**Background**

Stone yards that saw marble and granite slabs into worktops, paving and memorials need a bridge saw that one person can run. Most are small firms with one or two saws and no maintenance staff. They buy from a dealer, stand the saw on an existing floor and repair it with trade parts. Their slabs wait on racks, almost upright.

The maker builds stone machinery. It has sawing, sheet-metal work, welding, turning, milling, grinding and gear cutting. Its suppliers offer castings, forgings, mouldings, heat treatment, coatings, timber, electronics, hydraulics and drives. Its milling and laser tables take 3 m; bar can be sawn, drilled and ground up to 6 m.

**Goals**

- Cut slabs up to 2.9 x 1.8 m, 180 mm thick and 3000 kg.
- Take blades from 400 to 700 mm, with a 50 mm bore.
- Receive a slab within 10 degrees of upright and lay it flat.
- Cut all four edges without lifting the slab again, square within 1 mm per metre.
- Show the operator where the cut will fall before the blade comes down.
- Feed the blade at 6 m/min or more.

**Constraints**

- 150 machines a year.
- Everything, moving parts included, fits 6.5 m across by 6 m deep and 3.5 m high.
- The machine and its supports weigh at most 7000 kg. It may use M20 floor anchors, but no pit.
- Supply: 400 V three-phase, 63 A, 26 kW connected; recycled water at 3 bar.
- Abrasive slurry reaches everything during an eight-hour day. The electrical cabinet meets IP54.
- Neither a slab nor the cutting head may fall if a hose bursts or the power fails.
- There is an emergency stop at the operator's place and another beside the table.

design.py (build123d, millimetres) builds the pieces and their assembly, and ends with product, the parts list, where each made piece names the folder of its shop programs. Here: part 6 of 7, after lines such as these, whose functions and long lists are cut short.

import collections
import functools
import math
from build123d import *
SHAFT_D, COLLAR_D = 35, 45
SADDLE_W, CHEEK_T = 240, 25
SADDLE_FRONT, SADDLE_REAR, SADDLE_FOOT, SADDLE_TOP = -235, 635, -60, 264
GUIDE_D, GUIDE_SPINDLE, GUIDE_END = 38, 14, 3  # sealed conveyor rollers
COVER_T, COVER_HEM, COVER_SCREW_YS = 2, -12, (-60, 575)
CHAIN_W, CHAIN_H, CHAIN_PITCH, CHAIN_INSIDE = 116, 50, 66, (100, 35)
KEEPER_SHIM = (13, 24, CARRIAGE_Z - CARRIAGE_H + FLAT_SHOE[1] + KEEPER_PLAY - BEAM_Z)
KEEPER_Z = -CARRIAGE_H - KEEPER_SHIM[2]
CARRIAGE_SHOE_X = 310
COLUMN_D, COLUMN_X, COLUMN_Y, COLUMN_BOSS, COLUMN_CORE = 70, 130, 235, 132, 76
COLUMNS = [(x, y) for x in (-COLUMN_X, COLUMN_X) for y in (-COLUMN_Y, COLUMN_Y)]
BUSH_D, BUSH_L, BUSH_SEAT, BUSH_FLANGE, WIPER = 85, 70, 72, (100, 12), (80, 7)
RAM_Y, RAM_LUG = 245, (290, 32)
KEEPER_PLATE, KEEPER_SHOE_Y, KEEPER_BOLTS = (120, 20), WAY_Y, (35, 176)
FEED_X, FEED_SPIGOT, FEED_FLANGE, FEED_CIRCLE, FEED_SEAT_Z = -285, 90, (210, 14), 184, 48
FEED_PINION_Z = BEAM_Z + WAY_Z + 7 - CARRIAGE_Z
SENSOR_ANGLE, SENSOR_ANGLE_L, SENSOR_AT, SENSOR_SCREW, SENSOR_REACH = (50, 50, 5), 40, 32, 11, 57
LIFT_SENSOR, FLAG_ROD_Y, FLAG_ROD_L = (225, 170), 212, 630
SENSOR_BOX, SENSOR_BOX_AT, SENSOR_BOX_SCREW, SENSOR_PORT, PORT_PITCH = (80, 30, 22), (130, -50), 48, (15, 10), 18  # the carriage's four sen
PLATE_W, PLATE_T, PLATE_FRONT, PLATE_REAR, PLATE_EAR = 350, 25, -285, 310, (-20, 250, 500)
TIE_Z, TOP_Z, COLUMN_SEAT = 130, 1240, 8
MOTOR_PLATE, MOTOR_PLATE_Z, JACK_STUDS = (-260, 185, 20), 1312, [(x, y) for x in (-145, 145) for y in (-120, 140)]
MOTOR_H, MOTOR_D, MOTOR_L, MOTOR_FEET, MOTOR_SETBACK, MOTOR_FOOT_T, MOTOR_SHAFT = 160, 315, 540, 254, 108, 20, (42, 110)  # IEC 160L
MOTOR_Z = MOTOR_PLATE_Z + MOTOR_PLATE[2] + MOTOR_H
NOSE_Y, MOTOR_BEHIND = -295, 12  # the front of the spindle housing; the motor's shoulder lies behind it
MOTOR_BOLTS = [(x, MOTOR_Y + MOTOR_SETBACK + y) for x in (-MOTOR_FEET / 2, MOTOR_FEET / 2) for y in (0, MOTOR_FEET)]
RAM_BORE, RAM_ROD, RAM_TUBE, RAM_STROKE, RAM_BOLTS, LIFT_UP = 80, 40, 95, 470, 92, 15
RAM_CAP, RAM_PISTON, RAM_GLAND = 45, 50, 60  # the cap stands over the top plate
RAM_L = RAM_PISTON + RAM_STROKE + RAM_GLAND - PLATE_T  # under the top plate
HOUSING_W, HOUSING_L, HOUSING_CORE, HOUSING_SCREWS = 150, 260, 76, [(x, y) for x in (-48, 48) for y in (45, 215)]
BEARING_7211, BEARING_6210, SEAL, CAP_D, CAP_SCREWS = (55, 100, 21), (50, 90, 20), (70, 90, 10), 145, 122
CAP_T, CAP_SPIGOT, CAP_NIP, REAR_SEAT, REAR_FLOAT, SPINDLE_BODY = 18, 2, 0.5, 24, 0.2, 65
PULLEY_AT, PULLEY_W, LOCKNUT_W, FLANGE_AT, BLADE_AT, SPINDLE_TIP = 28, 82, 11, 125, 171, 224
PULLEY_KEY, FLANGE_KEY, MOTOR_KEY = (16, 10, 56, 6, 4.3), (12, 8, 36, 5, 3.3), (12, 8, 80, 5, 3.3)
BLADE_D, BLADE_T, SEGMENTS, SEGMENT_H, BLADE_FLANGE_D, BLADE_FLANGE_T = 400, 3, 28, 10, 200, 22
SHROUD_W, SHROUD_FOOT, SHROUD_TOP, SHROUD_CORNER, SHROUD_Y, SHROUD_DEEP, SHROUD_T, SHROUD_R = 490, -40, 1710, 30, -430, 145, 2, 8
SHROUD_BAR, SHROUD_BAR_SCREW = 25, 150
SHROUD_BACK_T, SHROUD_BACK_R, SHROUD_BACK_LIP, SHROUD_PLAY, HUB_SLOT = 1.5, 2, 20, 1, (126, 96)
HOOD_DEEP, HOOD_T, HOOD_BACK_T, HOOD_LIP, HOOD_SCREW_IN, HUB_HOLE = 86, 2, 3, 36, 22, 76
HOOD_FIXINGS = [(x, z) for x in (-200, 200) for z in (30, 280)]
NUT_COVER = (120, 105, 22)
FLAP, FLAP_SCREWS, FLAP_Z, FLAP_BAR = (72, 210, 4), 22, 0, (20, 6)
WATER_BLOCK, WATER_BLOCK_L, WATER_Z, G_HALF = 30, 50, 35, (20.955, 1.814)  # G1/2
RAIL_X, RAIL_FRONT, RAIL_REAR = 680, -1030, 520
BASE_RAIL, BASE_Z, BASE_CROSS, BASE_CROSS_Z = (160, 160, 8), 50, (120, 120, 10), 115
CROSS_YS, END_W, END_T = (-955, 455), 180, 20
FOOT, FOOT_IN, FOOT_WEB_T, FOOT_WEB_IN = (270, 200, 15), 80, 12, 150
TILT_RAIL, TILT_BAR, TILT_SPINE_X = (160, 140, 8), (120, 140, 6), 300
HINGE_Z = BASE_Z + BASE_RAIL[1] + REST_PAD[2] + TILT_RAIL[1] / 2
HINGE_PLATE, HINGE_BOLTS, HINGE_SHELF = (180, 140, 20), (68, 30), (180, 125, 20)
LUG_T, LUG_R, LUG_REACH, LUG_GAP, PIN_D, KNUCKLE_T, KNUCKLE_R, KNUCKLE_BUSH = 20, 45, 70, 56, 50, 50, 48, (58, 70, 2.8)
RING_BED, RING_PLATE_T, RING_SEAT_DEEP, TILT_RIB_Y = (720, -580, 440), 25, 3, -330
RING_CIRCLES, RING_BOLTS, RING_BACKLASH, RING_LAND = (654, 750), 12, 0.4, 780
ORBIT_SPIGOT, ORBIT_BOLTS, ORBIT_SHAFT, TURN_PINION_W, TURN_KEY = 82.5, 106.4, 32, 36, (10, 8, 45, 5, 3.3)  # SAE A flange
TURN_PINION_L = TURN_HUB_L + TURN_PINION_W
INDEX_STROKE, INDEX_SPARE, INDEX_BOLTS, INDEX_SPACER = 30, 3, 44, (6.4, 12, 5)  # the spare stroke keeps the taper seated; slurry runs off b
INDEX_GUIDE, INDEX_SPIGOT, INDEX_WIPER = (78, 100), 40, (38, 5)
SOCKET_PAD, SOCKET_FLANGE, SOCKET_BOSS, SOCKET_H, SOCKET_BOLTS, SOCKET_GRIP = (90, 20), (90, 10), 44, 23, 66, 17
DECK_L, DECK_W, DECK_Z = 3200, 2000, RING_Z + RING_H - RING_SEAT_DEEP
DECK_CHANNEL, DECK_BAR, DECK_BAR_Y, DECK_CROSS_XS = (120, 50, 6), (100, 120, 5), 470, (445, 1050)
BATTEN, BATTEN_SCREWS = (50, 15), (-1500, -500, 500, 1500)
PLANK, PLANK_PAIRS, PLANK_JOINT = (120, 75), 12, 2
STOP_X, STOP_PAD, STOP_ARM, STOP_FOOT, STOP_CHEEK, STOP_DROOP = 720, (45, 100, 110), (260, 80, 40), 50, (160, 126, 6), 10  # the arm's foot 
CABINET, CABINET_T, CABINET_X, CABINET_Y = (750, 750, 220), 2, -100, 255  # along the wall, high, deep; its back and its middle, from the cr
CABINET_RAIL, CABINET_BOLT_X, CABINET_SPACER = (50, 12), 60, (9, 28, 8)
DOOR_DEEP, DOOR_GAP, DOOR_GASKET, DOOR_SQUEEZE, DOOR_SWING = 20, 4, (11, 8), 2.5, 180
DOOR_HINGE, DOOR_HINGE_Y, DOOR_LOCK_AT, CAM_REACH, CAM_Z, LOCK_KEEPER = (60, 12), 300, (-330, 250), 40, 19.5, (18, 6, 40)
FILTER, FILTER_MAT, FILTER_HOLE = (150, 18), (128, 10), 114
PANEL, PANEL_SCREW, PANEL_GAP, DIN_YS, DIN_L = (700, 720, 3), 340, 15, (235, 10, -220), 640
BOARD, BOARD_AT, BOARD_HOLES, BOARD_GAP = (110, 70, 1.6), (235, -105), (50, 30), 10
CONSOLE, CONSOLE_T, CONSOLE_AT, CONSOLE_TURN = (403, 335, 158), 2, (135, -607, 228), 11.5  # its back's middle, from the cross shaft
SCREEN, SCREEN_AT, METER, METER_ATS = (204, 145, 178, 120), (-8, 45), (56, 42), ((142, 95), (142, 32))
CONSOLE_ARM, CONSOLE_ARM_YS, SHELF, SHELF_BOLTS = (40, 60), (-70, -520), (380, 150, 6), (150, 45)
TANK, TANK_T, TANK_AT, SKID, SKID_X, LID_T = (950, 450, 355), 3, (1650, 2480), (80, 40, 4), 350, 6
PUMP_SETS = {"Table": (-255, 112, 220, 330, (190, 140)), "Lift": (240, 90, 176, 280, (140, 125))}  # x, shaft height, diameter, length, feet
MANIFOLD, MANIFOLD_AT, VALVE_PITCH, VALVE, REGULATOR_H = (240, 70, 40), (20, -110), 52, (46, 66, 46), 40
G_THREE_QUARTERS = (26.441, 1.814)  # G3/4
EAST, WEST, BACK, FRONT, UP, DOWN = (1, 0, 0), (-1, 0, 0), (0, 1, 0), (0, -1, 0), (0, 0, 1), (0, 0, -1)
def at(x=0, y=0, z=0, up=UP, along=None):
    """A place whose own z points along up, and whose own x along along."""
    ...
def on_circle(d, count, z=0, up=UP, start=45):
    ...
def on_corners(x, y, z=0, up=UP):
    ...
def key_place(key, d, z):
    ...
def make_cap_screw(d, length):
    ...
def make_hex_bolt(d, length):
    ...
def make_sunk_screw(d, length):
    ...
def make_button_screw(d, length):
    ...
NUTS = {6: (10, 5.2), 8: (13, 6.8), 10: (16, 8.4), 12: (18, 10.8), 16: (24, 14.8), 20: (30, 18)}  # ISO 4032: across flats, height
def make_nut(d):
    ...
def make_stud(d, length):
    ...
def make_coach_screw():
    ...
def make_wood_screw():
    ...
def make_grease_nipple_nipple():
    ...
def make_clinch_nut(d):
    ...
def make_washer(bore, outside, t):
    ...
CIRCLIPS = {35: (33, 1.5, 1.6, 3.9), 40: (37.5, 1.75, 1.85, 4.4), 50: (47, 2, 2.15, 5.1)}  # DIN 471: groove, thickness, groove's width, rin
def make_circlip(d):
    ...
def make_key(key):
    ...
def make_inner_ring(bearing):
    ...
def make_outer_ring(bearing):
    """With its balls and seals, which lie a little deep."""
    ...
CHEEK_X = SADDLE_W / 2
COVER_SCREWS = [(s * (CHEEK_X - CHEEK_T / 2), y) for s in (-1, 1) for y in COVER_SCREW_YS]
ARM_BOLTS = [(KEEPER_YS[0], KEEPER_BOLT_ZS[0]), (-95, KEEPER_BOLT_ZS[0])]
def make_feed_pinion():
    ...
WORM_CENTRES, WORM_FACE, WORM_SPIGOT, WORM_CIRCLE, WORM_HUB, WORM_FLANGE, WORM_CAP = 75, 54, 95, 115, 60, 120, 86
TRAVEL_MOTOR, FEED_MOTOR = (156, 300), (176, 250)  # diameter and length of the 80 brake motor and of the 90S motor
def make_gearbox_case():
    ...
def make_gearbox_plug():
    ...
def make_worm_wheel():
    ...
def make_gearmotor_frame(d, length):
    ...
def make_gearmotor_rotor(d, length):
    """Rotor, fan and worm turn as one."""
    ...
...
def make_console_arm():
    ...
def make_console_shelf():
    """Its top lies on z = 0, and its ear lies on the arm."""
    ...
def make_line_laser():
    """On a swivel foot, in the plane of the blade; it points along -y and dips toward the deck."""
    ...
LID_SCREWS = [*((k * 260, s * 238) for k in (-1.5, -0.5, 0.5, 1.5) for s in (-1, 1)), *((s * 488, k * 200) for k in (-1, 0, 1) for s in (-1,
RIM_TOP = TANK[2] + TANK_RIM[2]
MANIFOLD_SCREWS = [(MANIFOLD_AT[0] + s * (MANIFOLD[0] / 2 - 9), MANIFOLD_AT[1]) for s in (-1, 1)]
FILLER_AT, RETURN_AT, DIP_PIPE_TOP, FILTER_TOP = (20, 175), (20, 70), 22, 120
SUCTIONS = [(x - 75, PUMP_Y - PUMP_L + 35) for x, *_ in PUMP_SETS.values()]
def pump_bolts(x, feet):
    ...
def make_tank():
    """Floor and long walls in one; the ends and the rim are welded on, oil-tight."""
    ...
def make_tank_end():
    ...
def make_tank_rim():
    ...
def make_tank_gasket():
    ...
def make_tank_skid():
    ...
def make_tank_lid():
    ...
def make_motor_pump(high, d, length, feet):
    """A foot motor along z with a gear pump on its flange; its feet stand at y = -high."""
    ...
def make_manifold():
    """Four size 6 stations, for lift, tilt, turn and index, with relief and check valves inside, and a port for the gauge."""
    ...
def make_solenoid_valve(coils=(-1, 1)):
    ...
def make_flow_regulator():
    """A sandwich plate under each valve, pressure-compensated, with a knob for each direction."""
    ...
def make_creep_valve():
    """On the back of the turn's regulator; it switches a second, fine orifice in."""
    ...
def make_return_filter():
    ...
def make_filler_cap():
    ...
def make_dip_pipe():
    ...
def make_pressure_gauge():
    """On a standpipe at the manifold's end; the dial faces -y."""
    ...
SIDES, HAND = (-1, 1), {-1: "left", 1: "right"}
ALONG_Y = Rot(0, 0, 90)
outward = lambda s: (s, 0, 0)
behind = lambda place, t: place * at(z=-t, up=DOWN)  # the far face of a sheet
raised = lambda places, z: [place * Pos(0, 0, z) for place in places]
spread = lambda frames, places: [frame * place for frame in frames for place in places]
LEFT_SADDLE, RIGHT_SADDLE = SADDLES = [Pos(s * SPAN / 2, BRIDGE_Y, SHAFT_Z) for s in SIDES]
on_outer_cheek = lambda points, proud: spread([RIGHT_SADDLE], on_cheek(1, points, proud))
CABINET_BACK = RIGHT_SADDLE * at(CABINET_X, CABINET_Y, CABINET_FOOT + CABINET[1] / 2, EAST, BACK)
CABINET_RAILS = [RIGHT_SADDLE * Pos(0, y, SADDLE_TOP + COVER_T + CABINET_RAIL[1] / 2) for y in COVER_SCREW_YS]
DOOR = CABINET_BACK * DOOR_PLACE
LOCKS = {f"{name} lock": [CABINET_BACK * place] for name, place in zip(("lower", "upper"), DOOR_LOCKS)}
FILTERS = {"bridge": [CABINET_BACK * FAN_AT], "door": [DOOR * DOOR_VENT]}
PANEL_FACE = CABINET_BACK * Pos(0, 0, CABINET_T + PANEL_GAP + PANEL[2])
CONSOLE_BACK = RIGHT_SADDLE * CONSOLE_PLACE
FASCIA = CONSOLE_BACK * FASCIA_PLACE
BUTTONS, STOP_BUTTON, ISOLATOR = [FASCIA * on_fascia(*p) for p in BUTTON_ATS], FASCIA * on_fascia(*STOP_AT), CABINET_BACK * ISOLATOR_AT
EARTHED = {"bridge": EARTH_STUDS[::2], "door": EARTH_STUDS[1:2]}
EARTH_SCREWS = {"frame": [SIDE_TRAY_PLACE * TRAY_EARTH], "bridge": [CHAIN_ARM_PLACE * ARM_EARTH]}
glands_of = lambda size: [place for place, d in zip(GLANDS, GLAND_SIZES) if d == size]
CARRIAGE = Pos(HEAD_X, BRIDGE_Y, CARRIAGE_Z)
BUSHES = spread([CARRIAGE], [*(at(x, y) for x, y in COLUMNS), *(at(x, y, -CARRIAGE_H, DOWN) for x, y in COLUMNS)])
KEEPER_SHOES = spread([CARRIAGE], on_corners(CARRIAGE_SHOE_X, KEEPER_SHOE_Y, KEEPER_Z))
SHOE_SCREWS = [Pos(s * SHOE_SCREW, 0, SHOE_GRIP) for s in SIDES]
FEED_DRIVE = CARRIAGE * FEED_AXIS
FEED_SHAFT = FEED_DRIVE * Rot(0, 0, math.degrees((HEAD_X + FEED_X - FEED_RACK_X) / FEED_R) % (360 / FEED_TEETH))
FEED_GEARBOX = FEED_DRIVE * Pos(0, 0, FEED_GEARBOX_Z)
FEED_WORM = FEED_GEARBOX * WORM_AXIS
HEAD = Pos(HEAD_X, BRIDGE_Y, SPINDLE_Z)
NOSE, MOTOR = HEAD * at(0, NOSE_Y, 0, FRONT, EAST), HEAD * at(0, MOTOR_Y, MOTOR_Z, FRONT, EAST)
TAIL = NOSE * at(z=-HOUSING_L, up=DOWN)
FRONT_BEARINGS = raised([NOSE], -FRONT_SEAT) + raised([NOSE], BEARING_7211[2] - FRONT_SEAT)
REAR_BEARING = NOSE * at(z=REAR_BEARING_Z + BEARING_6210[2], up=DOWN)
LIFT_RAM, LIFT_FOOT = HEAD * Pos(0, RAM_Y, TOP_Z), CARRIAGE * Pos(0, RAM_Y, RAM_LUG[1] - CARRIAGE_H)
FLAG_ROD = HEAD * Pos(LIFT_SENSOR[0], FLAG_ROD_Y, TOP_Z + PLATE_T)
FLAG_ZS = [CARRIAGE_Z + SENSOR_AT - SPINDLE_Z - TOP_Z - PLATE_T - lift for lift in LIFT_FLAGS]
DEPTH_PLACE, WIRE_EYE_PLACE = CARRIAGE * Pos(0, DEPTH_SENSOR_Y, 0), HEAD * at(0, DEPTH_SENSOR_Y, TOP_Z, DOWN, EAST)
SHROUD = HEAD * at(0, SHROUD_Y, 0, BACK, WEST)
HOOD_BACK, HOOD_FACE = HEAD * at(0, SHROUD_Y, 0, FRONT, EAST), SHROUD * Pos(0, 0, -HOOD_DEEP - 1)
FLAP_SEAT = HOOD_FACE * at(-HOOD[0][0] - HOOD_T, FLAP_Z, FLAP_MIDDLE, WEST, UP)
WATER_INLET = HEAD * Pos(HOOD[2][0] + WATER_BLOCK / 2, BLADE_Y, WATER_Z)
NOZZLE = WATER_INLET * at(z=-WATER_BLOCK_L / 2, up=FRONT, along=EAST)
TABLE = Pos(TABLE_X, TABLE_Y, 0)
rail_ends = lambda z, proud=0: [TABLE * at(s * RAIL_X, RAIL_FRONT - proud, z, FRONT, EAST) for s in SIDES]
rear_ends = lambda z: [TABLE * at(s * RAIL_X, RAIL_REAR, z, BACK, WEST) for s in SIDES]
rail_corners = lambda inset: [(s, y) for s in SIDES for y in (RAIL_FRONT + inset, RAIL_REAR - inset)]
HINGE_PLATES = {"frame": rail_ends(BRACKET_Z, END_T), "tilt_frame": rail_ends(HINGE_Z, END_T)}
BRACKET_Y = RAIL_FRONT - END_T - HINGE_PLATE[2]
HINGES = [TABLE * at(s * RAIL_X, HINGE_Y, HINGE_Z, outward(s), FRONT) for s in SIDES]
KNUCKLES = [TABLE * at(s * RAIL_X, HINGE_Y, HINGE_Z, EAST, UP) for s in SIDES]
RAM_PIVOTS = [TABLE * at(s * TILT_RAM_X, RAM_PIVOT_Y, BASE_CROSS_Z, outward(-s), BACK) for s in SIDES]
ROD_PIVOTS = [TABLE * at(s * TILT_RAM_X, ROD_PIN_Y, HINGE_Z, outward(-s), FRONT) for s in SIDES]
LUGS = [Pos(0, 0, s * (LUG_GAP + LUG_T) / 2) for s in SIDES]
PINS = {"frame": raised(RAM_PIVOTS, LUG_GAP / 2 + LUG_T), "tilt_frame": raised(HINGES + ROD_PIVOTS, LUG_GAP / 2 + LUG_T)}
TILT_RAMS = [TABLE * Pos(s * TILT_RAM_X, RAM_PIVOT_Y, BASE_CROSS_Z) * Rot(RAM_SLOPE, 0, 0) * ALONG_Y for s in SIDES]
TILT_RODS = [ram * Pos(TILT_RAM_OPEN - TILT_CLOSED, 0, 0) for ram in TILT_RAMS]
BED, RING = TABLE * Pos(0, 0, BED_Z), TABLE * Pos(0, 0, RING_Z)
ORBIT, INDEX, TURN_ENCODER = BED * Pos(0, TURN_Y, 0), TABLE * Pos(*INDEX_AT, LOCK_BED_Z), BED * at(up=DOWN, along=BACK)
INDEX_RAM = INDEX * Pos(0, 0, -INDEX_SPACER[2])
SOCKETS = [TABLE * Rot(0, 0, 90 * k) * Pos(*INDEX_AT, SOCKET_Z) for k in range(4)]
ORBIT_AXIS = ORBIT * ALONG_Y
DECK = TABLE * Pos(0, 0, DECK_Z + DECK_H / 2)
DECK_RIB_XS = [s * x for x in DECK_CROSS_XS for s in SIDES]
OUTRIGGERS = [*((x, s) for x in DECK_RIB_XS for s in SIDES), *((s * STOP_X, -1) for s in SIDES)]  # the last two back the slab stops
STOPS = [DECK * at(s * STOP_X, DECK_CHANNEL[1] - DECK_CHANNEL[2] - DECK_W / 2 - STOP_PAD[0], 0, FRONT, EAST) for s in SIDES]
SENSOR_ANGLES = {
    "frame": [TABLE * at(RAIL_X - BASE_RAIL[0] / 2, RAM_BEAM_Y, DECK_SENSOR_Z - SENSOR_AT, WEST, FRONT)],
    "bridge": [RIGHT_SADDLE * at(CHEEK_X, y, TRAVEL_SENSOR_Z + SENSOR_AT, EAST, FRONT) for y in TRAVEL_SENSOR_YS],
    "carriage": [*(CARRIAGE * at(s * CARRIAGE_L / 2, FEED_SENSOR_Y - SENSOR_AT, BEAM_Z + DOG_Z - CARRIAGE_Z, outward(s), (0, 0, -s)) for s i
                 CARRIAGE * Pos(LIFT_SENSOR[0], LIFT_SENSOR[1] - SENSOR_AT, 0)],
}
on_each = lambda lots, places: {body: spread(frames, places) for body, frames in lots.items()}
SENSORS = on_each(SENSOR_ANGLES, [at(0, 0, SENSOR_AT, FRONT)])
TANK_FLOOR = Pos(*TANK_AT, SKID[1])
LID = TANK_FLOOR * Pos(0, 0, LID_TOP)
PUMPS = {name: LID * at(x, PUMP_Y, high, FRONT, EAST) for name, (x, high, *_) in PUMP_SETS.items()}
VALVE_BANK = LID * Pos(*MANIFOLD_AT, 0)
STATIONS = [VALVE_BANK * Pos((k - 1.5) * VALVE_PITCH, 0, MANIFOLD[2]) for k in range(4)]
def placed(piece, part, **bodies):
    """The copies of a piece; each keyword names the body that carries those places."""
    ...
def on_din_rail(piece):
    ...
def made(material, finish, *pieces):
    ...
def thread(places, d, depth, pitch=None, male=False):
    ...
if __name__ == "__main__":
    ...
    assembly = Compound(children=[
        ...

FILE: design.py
        *placed("Sensor angle", make_sensor_angle(), **SENSOR_ANGLES),  # Sensor angle
        *placed("Sensor screw", make_cap_screw(6, 16), **on_each(SENSOR_ANGLES, [Pos(s * SENSOR_SCREW, SENSOR_AT, SENSOR_ANGLE[2]) for s in SIDES])),  # Sensor screw
        *placed("Proximity switch", make_proximity_switch(), **SENSORS),  # Proximity switch

        *placed("Cabinet rail", make_cabinet_rail(), bridge=CABINET_RAILS),  # Cabinet rail
        *placed("Cabinet rail screw", make_sunk_screw(8, 25), bridge=[RIGHT_SADDLE * Pos(x, y, SADDLE_TOP + COVER_T + CABINET_RAIL[1]) for x, y in COVER_SCREWS]),  # Cabinet rail screw
        *placed("Cabinet washer", make_washer(*CABINET_SPACER), bridge=spread(CABINET_RAILS, [Pos(s * CABINET_BOLT_X, 0, CABINET_RAIL[1] / 2) for s in SIDES])),  # Cabinet washer
        *placed("Cabinet", make_cabinet(), bridge=[CABINET_BACK]),  # Cabinet
        *placed("Cabinet foot", make_cabinet_foot(), bridge=[RIGHT_SADDLE * Pos(0, y, CABINET_FOOT + CABINET_T) * ALONG_Y for y in COVER_SCREW_YS]),  # Cabinet foot
        *placed("Cabinet bolt", make_hex_bolt(8, 25), bridge=[behind(CABINET_BACK * place, CABINET_T + CABINET_DOUBLER[2]) for place in CABINET_BOLTS]),  # Cabinet bolt
        *placed("Lock keeper", make_lock_keeper(), bridge=[CABINET_BACK * Pos((LOCK_KEEPER[0] - CABINET[0]) / 2 + CABINET_T, s * DOOR_LOCK_AT[1], DOOR_Z - CAM_Z + LOCK_KEEPER[1] / 2) * ALONG_Y for s in SIDES]),  # Lock keeper
        *placed("Cabinet door", make_cabinet_door(), door=[DOOR]),  # Cabinet door
        *placed("Door gasket", make_gasket(CABINET[0] + DOOR_GAP, CABINET[1] + DOOR_GAP, DOOR_GASKET), door=raised([DOOR], CABINET_T)),  # Door gasket
        *placed("Fixed leaf", make_fixed_leaf(), bridge=spread([CABINET_BACK], DOOR_HINGES)),  # Fixed leaf
        *placed("Door leaf", make_door_leaf(), door=spread([CABINET_BACK], DOOR_HINGES)),  # Door leaf
        *placed("Door lock", make_door_lock(), door=spread([CABINET_BACK], DOOR_LOCKS)),  # Door lock
        *placed("Lock cam", make_lock_cam(), **LOCKS),  # Lock cam
        *placed("Door lock nut", make_gland_nut(22), door=spread([CABINET_BACK], DOOR_LOCKS)),  # Door lock nut
        *placed("Air filter", make_air_filter(), **FILTERS),  # Air filter
        *placed("Filter mat", make_filter_mat(), **FILTERS),  # Filter mat
        *placed("Filter nut", make_clinch_nut(4), door=[behind(DOOR * DOOR_VENT * place, CABINET_T) for place in FILTER_SCREWS]),  # Filter nut
        *placed("Door nut", make_clinch_nut(5), bridge=[behind(CABINET_BACK * place, CABINET_T) for place in CABINET_DOOR_SCREWS]),  # Door nut
        *placed("Door screw", make_button_screw(5, 10), bridge=spread([CABINET_BACK], raised(CABINET_DOOR_SCREWS, HINGE_LEAF_T))),  # Door screw
        *placed("Panel post", make_standoff(6, 10, PANEL_GAP), bridge=spread([CABINET_BACK], on_corners(PANEL_SCREW, PANEL_SCREW, CABINET_T))),  # Panel post
        *placed("Post screw", make_button_screw(6, 8), bridge=spread([CABINET_BACK], on_corners(PANEL_SCREW, PANEL_SCREW, 0, DOWN))),  # Post screw
        *placed("Mounting panel", make_mounting_panel(), bridge=raised([PANEL_FACE], -PANEL[2])),  # Mounting panel
        *placed("Panel screw", make_button_screw(6, 10), bridge=spread([PANEL_FACE], on_corners(PANEL_SCREW, PANEL_SCREW))),  # Panel screw
        *placed("DIN rail", make_din_rail(), bridge=[PANEL_FACE * Pos(0, y, 0) for y in DIN_YS]),  # DIN rail
        *placed("Panel nut", make_clinch_nut(5), bridge=[behind(PANEL_FACE * Pos(x, y, 0), PANEL[2]) for x in DIN_SCREWS for y in DIN_YS]),  # Panel nut
        *placed("DIN rail screw", make_button_screw(5, 8), bridge=[PANEL_FACE * Pos(x, y, 1) for x in DIN_SCREWS for y in DIN_YS]),  # DIN rail screw
        *on_din_rail("Main breaker"),  # Main breaker
        *on_din_rail("Main contactor"),  # Main contactor
        *on_din_rail("Soft starter"),  # Soft starter
        *on_din_rail("Inverter"),  # Inverter
        *on_din_rail("Pump starter"),  # Pump starter
        *on_din_rail("Power supply"),  # Power supply
        *on_din_rail("Safety relay"),  # Safety relay
        *on_din_rail("PLC"),  # PLC
        *on_din_rail("Terminal row"),  # Terminal row
        *on_din_rail("Earth block"),  # Earth block
        *on_din_rail("Drive breaker"),  # Drive breaker
        *on_din_rail("Control breaker"),  # Control breaker
        *on_din_rail("DC breaker"),  # DC breaker
        *placed("Board post", make_standoff(3, 5.5, BOARD_GAP, 6), bridge=spread([PANEL_FACE], BOARD_POSTS)),  # Board post
        *placed("Valve board", make_valve_board(), bridge=[PANEL_FACE * Pos(*BOARD_AT, BOARD_GAP)]),  # Valve board
        *placed("Board screw", make_button_screw(3, 6), bridge=spread([PANEL_FACE], raised(BOARD_POSTS, BOARD_GAP + BOARD[2]))),  # Board screw
        *placed("Cabinet fan", make_cabinet_fan(), bridge=[CABINET_BACK * FAN_AT * at(z=-CABINET_T, up=DOWN, along=EAST)]),  # Cabinet fan
        *placed("Fan screw", make_button_screw(4, 25), **on_each(FILTERS, raised(FILTER_SCREWS, FILTER[1]))),  # Fan screw
        *placed("Gland", make_gland(GLAND), bridge=glands_of(GLAND)),  # Gland
        *placed("Gland nut", make_gland_nut(GLAND), bridge=[behind(place, CABINET_T) for place in glands_of(GLAND)]),  # Gland nut
        *placed("Power gland", make_gland(POWER_GLAND), bridge=glands_of(POWER_GLAND)),  # Power gland
        *placed("Power gland nut", make_gland_nut(POWER_GLAND), bridge=[behind(place, CABINET_T) for place in glands_of(POWER_GLAND)]),  # Power gland nut
        *placed("Signal gland", make_gland(SIGNAL_GLAND), bridge=glands_of(SIGNAL_GLAND)),  # Signal gland
        *placed("Signal gland nut", make_gland_nut(SIGNAL_GLAND), bridge=[behind(place, CABINET_T) for place in glands_of(SIGNAL_GLAND)]),  # Signal gland nut
        *placed("Isolator knob", make_operator(ROTARY_KNOB), bridge=[ISOLATOR]),  # Isolator knob
        *placed("Isolator", make_contact_block(*ISOLATOR_BODY), bridge=raised([ISOLATOR], -CABINET_T)),  # Isolator
        *placed("Earth stud", make_hex_bolt(6, 16), **EARTHED),  # Earth stud
        *placed("Earth nut", make_nut(6), **on_each(EARTHED, [behind(at(), CABINET_T + k * NUTS[6][1]) for k in (0, 1)])),  # Earth nut
        *placed("Earth screw", make_button_screw(6, 8), **EARTH_SCREWS),  # Earth screw
        *placed("Console arm", make_console_arm(), bridge=[RIGHT_SADDLE * at(CHEEK_X + CONSOLE_ARM[0] / 2, sum(CONSOLE_ARM_YS) / 2, CONSOLE_ARM_Z, UP, BACK)]),  # Console arm
        *placed("Console arm bolt", make_hex_bolt(10, 60), bridge=on_outer_cheek(ARM_BOLTS, CONSOLE_ARM[0])),  # Console arm bolt
        *placed("Console shelf", make_console_shelf(), bridge=[RIGHT_SADDLE * SHELF_PLACE]),  # Console shelf
        *placed("Console", make_console(), bridge=[CONSOLE_BACK]),  # Console
        *placed("Console screw", make_button_screw(6, 8), bridge=[behind(CONSOLE_BACK * place, CONSOLE_T) for place in CONSOLE_BOLTS]),  # Console screw
        *placed("Fascia", make_fascia(), bridge=[FASCIA]),  # Fascia
        *placed("Fascia nut", make_clinch_nut(4), bridge=[behind(CONSOLE_BACK * place, 2 * CONSOLE_T + FASCIA_GAP) for place in CONSOLE_SCREWS]),  # Fascia nut
        *placed("Lap shim", make_washer(*LAP_SHIM), bridge=spread([CONSOLE_BACK], raised(CONSOLE_SCREWS, -CONSOLE_T - FASCIA_GAP))),  # Lap shim
        *placed("Fascia gasket", make_gasket(*(side - 2 * CONSOLE_T + FASCIA_GASKET[0] - FASCIA_GAP for side in CONSOLE[:2]), FASCIA_GASKET), bridge=raised([FASCIA], 2 * CONSOLE_T)),  # Fascia gasket
        *placed("Fascia screw", make_button_screw(4, 10), bridge=spread([CONSOLE_BACK], CONSOLE_SCREWS)),  # Fascia screw
        *placed("Touch screen", make_screen_case(), bridge=[FASCIA * on_fascia(*SCREEN_AT)]),  # Touch screen
        *placed("Screen glass", make_screen_glass(), bridge=[FASCIA * on_fascia(*SCREEN_AT)]),  # Screen glass
        *placed("Meter", make_meter(), bridge=[FASCIA * on_fascia(*p) for p in METER_ATS]),  # Meter
        *placed("Instrument screw", make_button_screw(3, 6), bridge=spread([FASCIA], INSTRUMENT_SCREWS)),  # Instrument screw
        *placed("Push button", make_operator(PUSH_BUTTON), bridge=BUTTONS),  # Push button
        *placed("Emergency stop", make_operator(MUSHROOM), bridge=[STOP_BUTTON]),  # Emergency stop
        *placed("Contact block", make_contact_block(), bridge=raised([*BUTTONS, STOP_BUTTON], -CONSOLE_T)),  # Contact block
        *placed("Line laser", make_line_laser(), bridge=[RIGHT_SADDLE * LASER_PLACE]),  # Line laser
        *placed("Laser screw", make_button_screw(5, 8), bridge=[RIGHT_SADDLE * LASER_PLACE * Pos(x, 0, LASER_FOOT[2]) for x in LASER_SCREWS]),  # Laser screw

        *placed("Carriage", make_carriage(), carriage=[CARRIAGE]),  # Carriage
        *placed("Keeper plate", make_keeper_plate(), carriage=[CARRIAGE * Pos(s * CARRIAGE_SHOE_X, 0, KEEPER_Z - KEEPER_PLATE[1] / 2) * ALONG_Y for s in SIDES]),  # Keeper plate
        *placed("Keeper shim", make_washer(*KEEPER_SHIM), carriage=[CARRIAGE * Pos(s * CARRIAGE_SHOE_X + x, y, KEEPER_Z) for s in SIDES for x, y in KEEPER_SCREWS]),  # Keeper shim
        *placed("Keeper shoe screw", make_cap_screw(8, 25), carriage=spread(KEEPER_SHOES, SHOE_SCREWS)),  # Keeper shoe screw
        *placed("Keeper plate bolt", make_hex_bolt(12, 40), carriage=[CARRIAGE * at(s * CARRIAGE_SHOE_X + x, y, KEEPER_Z - KEEPER_PLATE[1], DOWN) for s in SIDES for x, y in KEEPER_SCREWS]),  # Keeper plate bolt
        *placed("Column bush", make_column_bush(), carriage=BUSHES),  # Column bush
        *placed("Wiper", make_wiper(COLUMN_D, *WIPER), carriage=raised(BUSHES, BUSH_FLANGE[1] - WIPER[1])),  # Wiper
        *placed("Feed housing", make_feed_housing(), carriage=[FEED_DRIVE]),  # Feed housing
        *placed("Feed stud", make_stud(10, 45), carriage=spread([FEED_DRIVE], on_circle(FEED_CIRCLE, 4, 25))),  # Feed stud
        *placed("Feed nut", make_nut(10), carriage=[FEED_DRIVE * at(*place.position, UP, (place.position.X, 0, 0)) for place in on_circle(FEED_CIRCLE, 4, FEED_FLANGE[1])]),  # Feed nut
        *placed("Feed gearbox screw", make_sunk_screw(8, 60), carriage=spread([FEED_DRIVE], on_circle(WORM_CIRCLE, 4, 0, DOWN))),  # Feed gearbox screw
        *placed("Feed shaft", make_feed_shaft(), feed_shaft=[FEED_SHAFT]),  # Feed shaft
        *placed("Feed pinion", make_feed_pinion(), feed_shaft=raised([FEED_SHAFT], FEED_PINION_Z)),  # Feed pinion
        *placed("Pinion circlip", make_circlip(SHAFT_D), feed_shaft=[FEED_SHAFT * at(z=FEED_PINION_Z, up=DOWN)]),  # Pinion circlip
        *placed("Feed gearbox", make_gearbox_case(), carriage=[FEED_GEARBOX]),  # Feed gearbox
        *placed("Feed worm cap", make_gearbox_plug(), carriage=[FEED_WORM]),  # Feed worm cap
        *placed("Feed worm wheel", make_worm_wheel(), feed_shaft=raised([FEED_SHAFT], FEED_GEARBOX_Z)),  # Feed worm wheel
        *placed("Feed stator", make_gearmotor_frame(*FEED_MOTOR), carriage=[FEED_WORM]),  # Feed stator
        *placed("Feed rotor", make_gearmotor_rotor(*FEED_MOTOR), feed_rotor=[FEED_WORM]),  # Feed rotor
        *placed("Feed motor cowl", make_motor_cowl(*FEED_MOTOR), carriage=[FEED_WORM]),  # Feed motor cowl

        *placed("Column", make_column(), head=[HEAD * Pos(x, y, TIE_Z + PLATE_T - COLUMN_SEAT) for x, y in COLUMNS]),  # Column
        *placed("Tie plate", make_tie_plate(), head=raised([HEAD], TIE_Z)),  # Tie plate
        *placed("Top plate", make_top_plate(), head=raised([HEAD], TOP_Z)),  # Top plate
        *placed("Column screw", make_cap_screw(20, 50), head=[HEAD * at(x, y, z, up) for z, up in ((TIE_Z, DOWN), (TOP_Z + PLATE_T, UP)) for x, y in COLUMNS]),  # Column screw
        *placed("Lift barrel", make_lift_barrel(), head=[LIFT_RAM * ALONG_Y]),  # Lift barrel
        *placed("Lift rod", make_lift_rod(), carriage=[LIFT_FOOT]),  # Lift rod
        *placed("Lift barrel screw", make_cap_screw(12, 45), head=spread([HEAD], raised(RAM_SCREWS, TOP_Z + PLATE_T))),  # Lift barrel screw
        *placed("Lift rod bolt", make_hex_bolt(20, 60), carriage=[behind(LIFT_FOOT, RAM_LUG[1])]),  # Lift rod bolt
        *placed("Flag rod", make_stud(16, FLAG_ROD_L), head=[FLAG_ROD]),  # Flag rod
        *placed("Flag nut", make_nut(16), head=[FLAG_ROD * at(z=z, up=DOWN) for z in (-PLATE_T, FLAG_ZS[1] + NUTS[16][1], FLAG_ZS[1], FLAG_ZS[0] + NUTS[16][1], FLAG_ZS[0])]),  # Flag nut
        *placed("Depth sensor", make_depth_sensor(), carriage=[DEPTH_PLACE]),  # Depth sensor
        *placed("Depth sensor screw", make_cap_screw(6, 16), carriage=spread([CARRIAGE], raised(DEPTH_SCREWS, 4))),  # Depth sensor screw
        *placed("Sensor box", make_sensor_box(), carriage=[CARRIAGE * Pos(*SENSOR_BOX_AT)]),  # Sensor box
        *placed("Sensor box screw", make_cap_screw(6, 16), carriage=spread([CARRIAGE], raised(SENSOR_BOX_SCREWS, 4))),  # Sensor box screw
        *placed("Wire eye", make_wire_eye(), head=[WIRE_EYE_PLACE]),  # Wire eye

        *placed("Jack stud", make_stud(20, JACK_STUD_L), head=[HEAD * Pos(x, y, TOP_Z + JACK_STUD_L) for x, y in JACK_STUDS]),  # Jack stud
        *placed("Jack nut", make_nut(20), head=[HEAD * Pos(x, y, MOTOR_PLATE_Z - NUTS[20][1]) for x, y in JACK_STUDS]),  # Jack nut
        *placed("Jack locknut", make_nut(20), head=[HEAD * at(x, y, MOTOR_PLATE_Z + MOTOR_PLATE[2], UP, (x, 0, 0)) for x, y in JACK_STUDS]),  # Jack locknut
        *placed("Motor plate", make_motor_plate(), head=raised([HEAD], MOTOR_PLATE_Z)),  # Motor plate
        *placed("Motor bolt", make_hex_bolt(12, 55), head=[HEAD * at(x, y, MOTOR_PLATE_Z, DOWN) for x, y in MOTOR_BOLTS]),  # Motor bolt
        *placed("Motor nut", make_nut(12), head=[HEAD * at(x, y, MOTOR_Z - MOTOR_H + MOTOR_FOOT_T, UP, (x, 0, 0)) for x, y in MOTOR_BOLTS]),  # Motor nut
        *placed("Main stator", make_motor_frame(), head=[MOTOR]),  # Main stator
        *placed("Main rotor", make_motor_rotor(), main_rotor=[MOTOR]),  # Main rotor
        *placed("Main motor cowl", make_motor_cowl(MOTOR_D, MOTOR_L), head=[MOTOR]),  # Main motor cowl
        *placed("Motor key", make_key(MOTOR_KEY), main_rotor=[MOTOR * key_place(MOTOR_KEY, MOTOR_SHAFT[0], MOTOR_SHAFT[1] / 2)]),  # Motor key
        *placed("Motor pulley", make_motor_pulley(), main_rotor=[MOTOR]),  # Motor pulley
        *placed("Pulley washer", make_pulley_washer(), main_rotor=raised([MOTOR], MOTOR_HUB[1])),  # Pulley washer
        *placed("Lock washer", make_washer(*LOCK_WASHER), main_rotor=raised([MOTOR], MOTOR_HUB[1] + PULLEY_WASHER[2])),  # Lock washer
        *placed("Pulley bolt", make_hex_bolt(16, 40), main_rotor=raised([MOTOR], MOTOR_HUB[1] + PULLEY_WASHER[2] + LOCK_WASHER[2])),  # Pulley bolt
        *placed("Belt", make_belt(), head=[NOSE]),  # Belt
        *placed("Spindle housing", make_spindle_housing(), head=[NOSE]),  # Spindle housing
        *placed("Housing screw", make_cap_screw(16, 50), head=[HEAD * Pos(x, NOSE_Y + y, TIE_Z + PLATE_T) for x, y in HOUSING_SCREWS]),  # Housing screw
        *placed("Spindle", make_spindle(), spindle=[NOSE]),  # Spindle
        *placed("Front bearing inner", make_inner_ring(BEARING_7211), spindle=FRONT_BEARINGS),  # Front bearing inner
        *placed("Front bearing outer", make_outer_ring(BEARING_7211), head=FRONT_BEARINGS),  # Front bearing outer
        *placed("Rear bearing inner", make_inner_ring(BEARING_6210), spindle=[REAR_BEARING]),  # Rear bearing inner
        *placed("Rear bearing outer", make_outer_ring(BEARING_6210), head=[REAR_BEARING]),  # Rear bearing outer
        *placed("Spindle circlip", make_circlip(BEARING_6210[0]), spindle=raised([REAR_BEARING], BEARING_6210[2])),  # Spindle circlip
        *placed("Front cap", make_front_cap(), head=[NOSE]),  # Front cap
        *placed("Rear cap", make_rear_cap(), head=[TAIL]),  # Rear cap
        *placed("Cap screw", make_cap_screw(8, 30), head=spread([NOSE, TAIL], on_circle(CAP_SCREWS, 4, CAP_T))),  # Cap screw
        *placed("Shaft seal", make_shaft_seal(), head=raised([NOSE], CAP_T - 5 - SEAL[2])),  # Shaft seal
        *placed("Seal sleeve", make_seal_sleeve(), spindle=[NOSE]),  # Seal sleeve
        *placed("Pulley key", make_key(PULLEY_KEY), spindle=[NOSE * key_place(*SPINDLE_KEYS[0])]),  # Pulley key
        *placed("Spindle pulley", make_spindle_pulley(), spindle=[NOSE]),  # Spindle pulley
        *placed("Locknut", make_locknut(), spindle=raised([NOSE], PULLEY_FRONT)),  # Locknut
        *placed("Flange key", make_key(FLANGE_KEY), spindle=[NOSE * key_place(*SPINDLE_KEYS[1])]),  # Flange key
        *placed("Inner flange", make_inner_flange(), spindle=[NOSE]),  # Inner flange
        *placed("Blade", make_blade(), spindle=raised([NOSE], BLADE_AT)),  # Blade
        *placed("Outer flange", make_outer_flange(), spindle=raised([NOSE], BLADE_AT + BLADE_T)),  # Outer flange
        *placed("Blade nut", make_blade_nut(), spindle=raised([NOSE], NUT_AT)),  # Blade nut
        *placed("Shroud bar", make_shroud_bar(), head=[HEAD * Pos(0, SHROUD_BAR_Y, z + PLATE_T / 2) for z in (TIE_Z, TOP_Z)]),  # Shroud bar
        *placed("Shroud back", make_shroud_back(), head=[HEAD * at(0, PLATE_FRONT - SHROUD_BAR, 0, FRONT, EAST)]),  # Shroud back
        *placed("Shroud bar screw", make_cap_screw(10, 40), head=spread([HEAD * Pos(0, 0, z) for z in (TIE_Z, TOP_Z)], raised(SHROUD_BAR_TAPS, SHROUD_BAR + SHROUD_BACK_T))),  # Shroud bar screw
        *placed("Shroud", make_shroud(), head=[SHROUD]),  # Shroud
        *placed("Pulley guard", make_pulley_guard(), head=[HEAD * Pos(0, SHROUD_Y + SHROUD_T + GUARD_DEEP / 2, 0) * ALONG_Y]),  # Pulley guard
        *placed("Shroud screw", make_button_screw(8, 16), head=spread([SHROUD], SHROUD_SCREWS)),  # Shroud screw
        *placed("Hood back", make_hood_back(), head=[HOOD_BACK]),  # Hood back
        *placed("Lip nut", make_clinch_nut(6), head=[behind(HOOD_BACK * place, HOOD_BACK_T) for place in HOOD_LIP_NUTS]),  # Lip nut
        *placed("Hood bolt", make_hex_bolt(8, 16), head=[HOOD_BACK * Pos(x, z, HOOD_BACK_T) for x, z in HOOD_FIXINGS]),  # Hood bolt
        *placed("Hood nut", make_nut(8), head=[SHROUD * Pos(x, z, SHROUD_T) for x, z in HOOD_FIXINGS]),  # Hood nut
        *placed("Hood", make_hood(), head=[HOOD_FACE]),  # Hood
        *placed("Nut cover", make_nut_cover(), head=raised([HOOD_FACE], -NUT_COVER[2])),  # Nut cover
        *placed("Hood screw", make_button_screw(6, 12), head=spread([HOOD_FACE], HOOD_SCREWS)),  # Hood screw
        *placed("Splash flap", make_splash_flap(), head=[FLAP_SEAT]),  # Splash flap
        *placed("Flap bar", make_flap_bar(), head=raised([FLAP_SEAT], FLAP[2] + FLAP_BAR[1] / 2)),  # Flap bar
        *placed("Flap screw", make_button_screw(6, 12), head=spread([HOOD_FACE], FLAP_HOLES)),  # Flap screw
        *placed("Water block", make_water_block(), head=[WATER_INLET * at(up=EAST, along=UP)]),  # Water block
        *placed("Water valve", make_water_valve(), head=raised([WATER_INLET], WATER_BLOCK_L / 2)),  # Water valve
        *placed("Water nozzle", make_water_nozzle(), head=[NOZZLE]),  # Water nozzle

        *placed("Base rail", make_base_rail(), frame=[TABLE * Pos(s * RAIL_X, RAIL_Y, BASE_Z + BASE_RAIL[1] / 2) * ALONG_Y for s in SIDES]),  # Base rail
        *placed("Base cross", make_base_cross(), frame=[TABLE * Pos(0, y, BASE_CROSS_Z) for y in CROSS_YS]),  # Base cross
        *placed("Base end", make_base_end(), frame=rail_ends(BRACKET_Z) + rear_ends(BRACKET_Z)),  # Base end
        *placed("Base foot", make_base_foot(), frame=[TABLE * at(s * RAIL_X, y, 0, UP, outward(s)) for s, y in rail_corners(FOOT_IN)]),  # Base foot
        *placed("Foot web", make_foot_web(), frame=[TABLE * at(s * RAIL_X, y + s * FOOT_WEB_T / 2, FOOT[2], (0, -s, 0), outward(s)) for s, y in rail_corners(FOOT_WEB_IN)]),  # Foot web
        *placed("Rest pad", make_rest_pad(), frame=[TABLE * Pos(s * RAIL_X, CROSS_YS[1], BASE_TOP) for s in SIDES]),  # Rest pad
        *placed("Hinge plate", make_hinge_plate(), **HINGE_PLATES),  # Hinge plate
        *placed("Hinge bolt", make_hex_bolt(16, 35), **on_each(HINGE_PLATES, on_corners(*HINGE_BOLTS, HINGE_PLATE[2]))),  # Hinge bolt
        *placed("Hinge shelf", make_hinge_shelf(), frame=[TABLE * Pos(s * RAIL_X, BRACKET_Y, BASE_TOP - HINGE_SHELF[2]) for s in SIDES]),  # Hinge shelf
        *placed("Hinge gusset", make_hinge_gusset(), frame=[TABLE * at(s * RAIL_X + t * (LUG_GAP + LUG_T) / 2 + LUG_T / 2, BRACKET_Y, BASE_TOP - HINGE_SHELF[2], WEST, FRONT) for s in SIDES for t in SIDES]),  # Hinge gusset
        *placed("Hinge knuckle", make_hinge_knuckle(), frame=KNUCKLES),  # Hinge knuckle
        *placed("Knuckle bush", make_knuckle_bush(), frame=spread(KNUCKLES, [at(z=s * KNUCKLE_T / 2, up=(0, 0, s)) for s in SIDES])),  # Knuckle bush
        *placed("Pin lug", make_pin_lug(), frame=spread(RAM_PIVOTS, LUGS), tilt_frame=spread(HINGES + ROD_PIVOTS, LUGS)),  # Pin lug
        *placed("Pivot pin", make_pivot_pin(), **PINS),  # Pivot pin
        *placed("Pin circlip", make_circlip(PIN_D), **on_each(PINS, [at(z=-PIN_GRIP, up=DOWN)])),  # Pin circlip
        *placed("Pin stop", make_pin_stop(), **on_each(PINS, [Pos(-PIN_FLAT - 0.3 - PIN_STOP[0] / 2, 0, PIN_STOP[1] / 2) * ALONG_Y])),  # Pin stop
        *placed("Grease nipple", make_grease_nipple_nipple(), carriage=spread([CARRIAGE], COLUMN_NIPPLES), frame=spread(PINS["frame"], [PIN_NIPPLE]), tilt_frame=[*spread(PINS["tilt_frame"], [PIN_NIPPLE]), INDEX * INDEX_NIPPLE]),  # Grease nipple
        *placed("Tilt barrel", make_tilt_barrel(), left_barrel=TILT_RAMS[:1], right_barrel=TILT_RAMS[1:]),  # Tilt barrel
        *placed("Tilt rod", make_tilt_rod(), left_rod=TILT_RODS[:1], right_rod=TILT_RODS[1:]),  # Tilt rod
        *placed("Tilt rail", make_tilt_rail(), tilt_frame=[TABLE * Pos(s * RAIL_X, RAIL_Y, HINGE_Z) * ALONG_Y for s in SIDES]),  # Tilt rail
        *placed("Tilt cross", make_tilt_cross(), tilt_frame=[TABLE * Pos(0, y, HINGE_Z) for y in CROSS_YS]),  # Tilt cross
        *placed("Tilt spine", make_tilt_spine(), tilt_frame=[TABLE * Pos(s * TILT_SPINE_X, sum(CROSS_YS) / 2, HINGE_Z) * ALONG_Y for s in SIDES]),  # Tilt spine
        *placed("Tilt rib", make_tilt_rib(), tilt_frame=[TABLE * Pos(0, TILT_RIB_Y, HINGE_Z)]),  # Tilt rib
        *placed("Ram beam", make_ram_beam(), tilt_frame=[TABLE * Pos(s * (CROSS_L + 2 * TILT_SPINE_X + TILT_BAR[0]) / 4, RAM_BEAM_Y, HINGE_Z) for s in SIDES]),  # Ram beam
        *placed("Tilt end", make_tilt_end(), tilt_frame=rail_ends(HINGE_Z) + rear_ends(HINGE_Z)),  # Tilt end
        *placed("Ring bed", make_ring_bed(), tilt_frame=[BED]),  # Ring bed
        *placed("Slewing ring inner", make_slewing_inner(), tilt_frame=[RING]),  # Slewing ring inner
        *placed("Slewing ring outer", make_slewing_outer(), deck=[RING]),  # Slewing ring outer
        *placed("Ring screw", make_cap_screw(12, 50), tilt_frame=spread([RING], on_circle(RING_CIRCLES[0], RING_BOLTS, RING_INNER_H - 13, start=15))),  # Ring screw
        *placed("Deck screw", make_cap_screw(12, 45), deck=spread([RING], raised(RING_TAPS, RING_PLATE_T - RING_SEAT_DEEP))),  # Deck screw
        *placed("Orbit motor", make_orbit_motor(), tilt_frame=[ORBIT]),  # Orbit motor
        *placed("Orbit shaft", make_orbit_shaft(), turn_shaft=[ORBIT_AXIS]),  # Orbit shaft
        *placed("Orbit screw", make_cap_screw(12, 30), tilt_frame=spread([BED], raised(ORBIT_SCREWS, ORBIT_FLANGE_T))),  # Orbit screw
        *placed("Turn key", make_key(TURN_KEY), turn_shaft=[ORBIT_AXIS * key_place(TURN_KEY, ORBIT_SHAFT, ORBIT_SHOULDER + TURN_PINION_L / 2)]),  # Turn key
        *placed("Turn pinion", make_turn_pinion(), turn_shaft=raised([ORBIT_AXIS], ORBIT_SHOULDER)),  # Turn pinion
        *placed("Pinion washer", make_pinion_washer(), turn_shaft=raised([ORBIT_AXIS], ORBIT_SHOULDER + TURN_PINION_L)),  # Pinion washer
        *placed("Pinion screw", make_sunk_screw(8, 25), turn_shaft=raised([ORBIT_AXIS], ORBIT_SHOULDER + TURN_PINION_L + END_WASHER[2])),  # Pinion screw
        *placed("Lock bed", make_lock_bed(), tilt_frame=[INDEX]),  # Lock bed
        *placed("Index guide", make_index_guide(), tilt_frame=[INDEX]),  # Index guide
        *placed("Index wiper", make_wiper(INDEX_SHANK, *INDEX_WIPER), tilt_frame=raised([INDEX], INDEX_GUIDE[1] - INDEX_WIPER[1])),  # Index wiper
        *placed("Index spacer", make_washer(*INDEX_SPACER), tilt_frame=spread([INDEX], INDEX_SCREWS)),  # Index spacer
        *placed("Index cylinder", make_index_cylinder(), tilt_frame=[INDEX_RAM]),  # Index cylinder
        *placed("Index rod", make_index_rod(), index_pin=[INDEX_RAM]),  # Index rod
        *placed("Index pin", make_index_pin(), index_pin=raised([INDEX_RAM], INDEX_ROD_TOP)),  # Index pin
        *placed("Index screw", make_cap_screw(6, 120), tilt_frame=spread([INDEX_RAM], raised(INDEX_SCREWS, INDEX_BODY))),  # Index screw
        *placed("Socket pad", make_socket_pad(), deck=raised(SOCKETS, SOCKET_H)),  # Socket pad
        *placed("Index bush", make_index_bush(), deck=SOCKETS),  # Index bush
        *placed("Socket washer", make_washer(*SOCKET_WASHER), deck=spread(SOCKETS, SOCKET_SCREWS)),  # Socket washer
        *placed("Socket screw", make_cap_screw(10, 30), deck=spread(SOCKETS, raised(SOCKET_SCREWS, SOCKET_WASHER[2]))),  # Socket screw
        *placed("Deck stub", make_deck_stub(), deck=raised([TABLE], DECK_Z + RING_PLATE_T)),  # Deck stub
        *placed("Turn encoder", make_encoder_body(), tilt_frame=[TURN_ENCODER]),  # Turn encoder
        *placed("Turn encoder hub", make_encoder_hub(), deck=[TURN_ENCODER]),  # Turn encoder hub
        *placed("Deck plate", make_deck_plate(), deck=raised([TABLE], DECK_Z)),  # Deck plate
        *placed("Deck bar", make_deck_bar(), deck=[DECK * Pos(0, s * DECK_BAR_Y, 0) for s in SIDES]),  # Deck bar
        *placed("Deck cross", make_deck_cross(), deck=[DECK * Pos(x, 0, 0) * ALONG_Y for x in DECK_RIB_XS]),  # Deck cross
        *placed("Deck outrigger", make_deck_outrigger(), deck=[DECK * Pos(x, s * (DECK_INSIDE[1] + 2 * DECK_BAR_Y + DECK_BAR[0]) / 4, 0) * ALONG_Y for x, s in OUTRIGGERS]),  # Deck outrigger
        *placed("Deck edge", make_deck_edge(), deck=[DECK * at(0, s * DECK_INSIDE[1] / 2, 0, (0, s, 0), outward(-s)) for s in SIDES]),  # Deck edge
        *placed("Deck end", make_deck_end(), deck=[DECK * at(s * DECK_INSIDE[0] / 2, 0, 0, outward(s), (0, s, 0)) for s in SIDES]),  # Deck end
        *placed("Edge batten", make_edge_batten(), deck=[DECK * Pos(0, s * (DECK_W - BATTEN[0]) / 2, (DECK_H + BATTEN[1]) / 2) for s in SIDES]),  # Edge batten
        *placed("Batten screw", make_sunk_screw(6, 25), deck=[DECK * Pos(x, s * (DECK_W - BATTEN[0]) / 2, DECK_H / 2 + BATTEN[1]) for x in BATTEN_SCREWS for s in SIDES]),  # Batten screw
        *placed("Inner batten", make_inner_batten(), deck=[DECK * Pos(0, s * DECK_BAR_Y, (DECK_H + BATTEN[1]) / 2) for s in SIDES]),  # Inner batten
        *placed("Plank", make_plank(), deck=[DECK * Pos(x, 0, (DECK_H + PLANK[1]) / 2 + BATTEN[1]) * ALONG_Y for x in PALLET_XS + HOLD_DOWN_XS]),  # Plank
        *placed("Plank screw", make_wood_screw(), deck=[DECK * at(x, s * DECK_BAR_Y, DECK_H / 2, DOWN) for x in PALLET_XS for s in SIDES]),  # Plank screw
        *placed("Coach screw", make_coach_screw(), deck=[DECK * at(x, s * DECK_BAR_Y, DECK_H / 2 - DECK_BAR[2], DOWN) for x in HOLD_DOWN_XS for s in SIDES]),  # Coach screw
        *placed("Stop pad", make_stop_pad(), deck=spread(STOPS, [at(z=-STOP_PAD[0] / 2, up=BACK, along=EAST)])),  # Stop pad
        *placed("Stop arm", make_stop_arm(), deck=spread([STOPS[0] * Rot(0, 0, 180 + STOP_DROOP), STOPS[1]], [Pos(-STOP_PIVOT, 0, STOP_ARM[2] / 2)])),  # Stop arm
        *placed("Stop cheek", make_stop_cheek(), deck=[STOPS[0] * Pos(0, 0, STOP_ARM[2]) * Rot(0, 0, 180), STOPS[1] * Pos(0, 0, STOP_ARM[2])]),  # Stop cheek
        *placed("Stop bolt", make_hex_bolt(20, 80), deck=raised(STOPS, STOP_ARM[2] + STOP_CHEEK[2])),  # Stop bolt

        *placed("Tank skid", make_tank_skid(), frame=[TANK_FLOOR * Pos(s * SKID_X, 0, -SKID[1] / 2) * ALONG_Y for s in SIDES]),  # Tank skid
        *placed("Tank", make_tank(), frame=[TANK_FLOOR]),  # Tank
        *placed("Tank end", make_tank_end(), frame=[TANK_FLOOR * at(s * (TANK[0] / 2 - TANK_T), 0, 0, outward(s), (0, s, 0)) for s in SIDES]),  # Tank end
        *placed("Tank rim", make_tank_rim(), frame=raised([TANK_FLOOR], TANK[2])),  # Tank rim
        *placed("Tank gasket", make_tank_gasket(), frame=raised([TANK_FLOOR], RIM_TOP)),  # Tank gasket
        *placed("Tank lid", make_tank_lid(), frame=raised([LID], -LID_T)),  # Tank lid
        *placed("Lid screw", make_button_screw(6, 16), frame=[LID * Pos(x, y, 0) for x, y in LID_SCREWS]),  # Lid screw
        *placed("Table pump", make_motor_pump(*PUMP_SETS["Table"][1:]), frame=[PUMPS["Table"]]),  # Table pump
        *placed("Lift pump", make_motor_pump(*PUMP_SETS["Lift"][1:]), frame=[PUMPS["Lift"]]),  # Lift pump
        *placed("Pump bolt", make_hex_bolt(8, 16), frame=[LID * at(x, y, -LID_T, DOWN) for middle, *_, feet in PUMP_SETS.values() for x, y in pump_bolts(middle, feet)]),  # Pump bolt
        *placed("Manifold", make_manifold(), frame=[VALVE_BANK]),  # Manifold
        *placed("Flow regulator", make_flow_regulator(), frame=STATIONS),  # Flow regulator
        *placed("Solenoid valve", make_solenoid_valve(), frame=raised(STATIONS[:3], REGULATOR_H)),  # Solenoid valve
        *placed("Index valve", make_solenoid_valve(coils=(1,)), frame=raised(STATIONS[3:], REGULATOR_H)),  # Index valve
        *placed("Creep valve", make_creep_valve(), frame=[STATIONS[2] * at(0, VALVE[1] / 2, REGULATOR_H / 2, BACK)]),  # Creep valve
        *placed("Pressure gauge", make_pressure_gauge(), frame=[VALVE_BANK * Pos(MANIFOLD[0] / 2 - 9, -22, MANIFOLD[2])]),  # Pressure gauge
        *placed("Manifold screw", make_cap_screw(8, 55), frame=[LID * Pos(x, y, MANIFOLD[2]) for x, y in MANIFOLD_SCREWS]),  # Manifold screw
        *placed("Manifold nut", make_nut(8), frame=[LID * at(x, y, -LID_T, DOWN) for x, y in MANIFOLD_SCREWS]),  # Manifold nut
        *placed("Dip pipe", make_dip_pipe(), frame=[LID * Pos(*p) for p in SUCTIONS]),  # Dip pipe
        *placed("Return filter", make_return_filter(), frame=[LID * Pos(*RETURN_AT, 0)]),  # Return filter
        *placed("Filler cap", make_filler_cap(), frame=[LID * Pos(*FILLER_AT, 0)]),  # Filler cap
    ])

    YELLOW, GREY, RED, NAVY, PALE = "#e8d52c paint", "#c3c6ca paint", "#e01a2c paint", "#232d3a paint", "#a4adab paint"
    STEEL, C45, ZINC, BLACK = "mild steel S235", "steel C45", "zinc steel", "blackened steel"
    WALL = ("Middle skin", "Right skin", "Left skin", "Recess pan", "Window pan", "Window sleeve", "Wall end", "Bulkhead", "Anchor shoe")
    BASE = ("Base rail", "Base cross", "Base end", "Base foot", "Foot web", "Rest pad")
    BRACKET = ("Hinge plate", "Hinge shelf", "Hinge gusset", "Hinge knuckle")
    TILT_FRAME = ("Tilt rail", "Tilt cross", "Tilt spine", "Tilt rib", "Ram beam", "Tilt end", "Lock bed")
    DECK_FRAME = ("Deck plate", "Deck bar", "Deck cross", "Deck outrigger", "Deck edge", "Deck end", "Stop pad", "Socket pad")
    TRAVEL_UNIT = ("Travel gearbox", "Travel worm cap", "Travel worm wheel", "Travel stator", "Travel rotor", "Travel brake", "Travel motor cowl")

    FEED_UNIT = ("Feed gearbox", "Feed worm cap", "Feed worm wheel", "Feed stator", "Feed rotor", "Feed motor cowl")
    MAIN_MOTOR = ("Main stator", "Main rotor", "Main motor cowl")
    BEARING = ("Pinion bearing inner", "Pinion bearing outer")

    travel_unit = "worm gearbox size 75, 100:1, with brake motor 80 B5, 400 V, 0.75 kW, 1400 rpm"
    feed_unit = "worm gearbox size 75, 60:1, with motor 90S B5, 400 V, 1.1 kW, 1400 rpm"
    main_motor = "induction motor 160L B3, IP55, 400 V, 18.5 kW, 36 A, 1460 rpm"
    encoder = "hollow-shaft incremental encoder, 35 bore, 1024 lines, 24 V"
    turn_encoder = "hollow-shaft absolute encoder with stator coupling, 35 bore, 14 bit, RS-485, IP67, 24 V"
    lift_ram = f"hydraulic cylinder {RAM_BORE}/{RAM_ROD} x {RAM_STROKE}, {RAM_L + PLATE_T + RAM_CAP} long, flange near the cap, M20 rod end, with pilot-operated check valve, 160 bar"
    tilt_ram = "welded hydraulic cylinder, bore 100, rod 56, stroke 500, long-neck eyes 50 with bronze bushes, 180 bar, with a double counterbalance valve on its ports"
    index_ram = f"hydraulic block cylinder {INDEX_BORE}/{INDEX_ROD} x {INDEX_STROKE}, with position switch and flanged pilot-operated check valve, 160 bar"
    orbit_motor = "hydraulic orbit motor 200 cm3, SAE A flange, 32 shaft, 300 N m at 110 bar"
    slewing_ring = "four-point slewing ring, sealed, 610 x 840 x 56, 138 outer teeth of module 6"
    screen = "touch screen 7 inch, 24 V DC, 6 W"
    door_hinge = "cabinet hinge, 60 long, 180 degrees, one leaf to screw on and one to weld"
    door_lock = "quarter-turn cabinet lock, IP65, M22 x 1.5, square key 8, with friction O-ring and cam 40"
    air_filter = "louvred cabinet filter 150 x 150 for a 120 fan, IP54, with its mat"
    valve_bank = "hydraulic valve bank, four size 6 solenoid valves 24 V DC 30 W, each on a pressure-compensated flow regulator, with a creep valve, relief valves and gauge"
    bearing_names = {"Pinion": "ball bearing 6207-2RS, 35 x 72 x 17", "Front": "angular contact ball bearing 7211 B, greased, 55 x 100 x 21", "Rear": "ball bearing 6210-2RS, 50 x 90 x 20"}
    key_name = lambda key: f"parallel key DIN6885 A {key[0]} x {key[1]} x {key[2]}, steel C45"
    circlip_name = lambda d: f"shaft circlip DIN 471 {d} x {CIRCLIPS[d][1]}, groove {CIRCLIPS[d][0]} x {CIRCLIPS[d][2]}"
    glands = {"Gland": GLAND, "Power gland": POWER_GLAND, "Signal gland": SIGNAL_GLAND}
    chain_name = "drag chain, nylon, {} x {} outside, {} x {} inside, with end brackets, ".format(CHAIN_W, CHAIN_H, *CHAIN_INSIDE) + "{:.0f} long"
    roller = f"conveyor roller {GUIDE_D} x {2 * (CHEEK_X - CHEEK_T)}, on sealed ball bearings, spindle {GUIDE_SPINDLE} tapped M8"
    barrel, tank_thread = thread([at()], 22, 14, 1, male=True), thread([at()], G_THREE_QUARTERS[0], 12, G_THREE_QUARTERS[1], male=True)

    pieces = {
        **made(STEEL, YELLOW, *WALL),
        **made(STEEL, "#3a3632 paint", "Top bar"),
        **made("cast iron", GREY, "Side beam", "Saddle", "Bridge beam"),
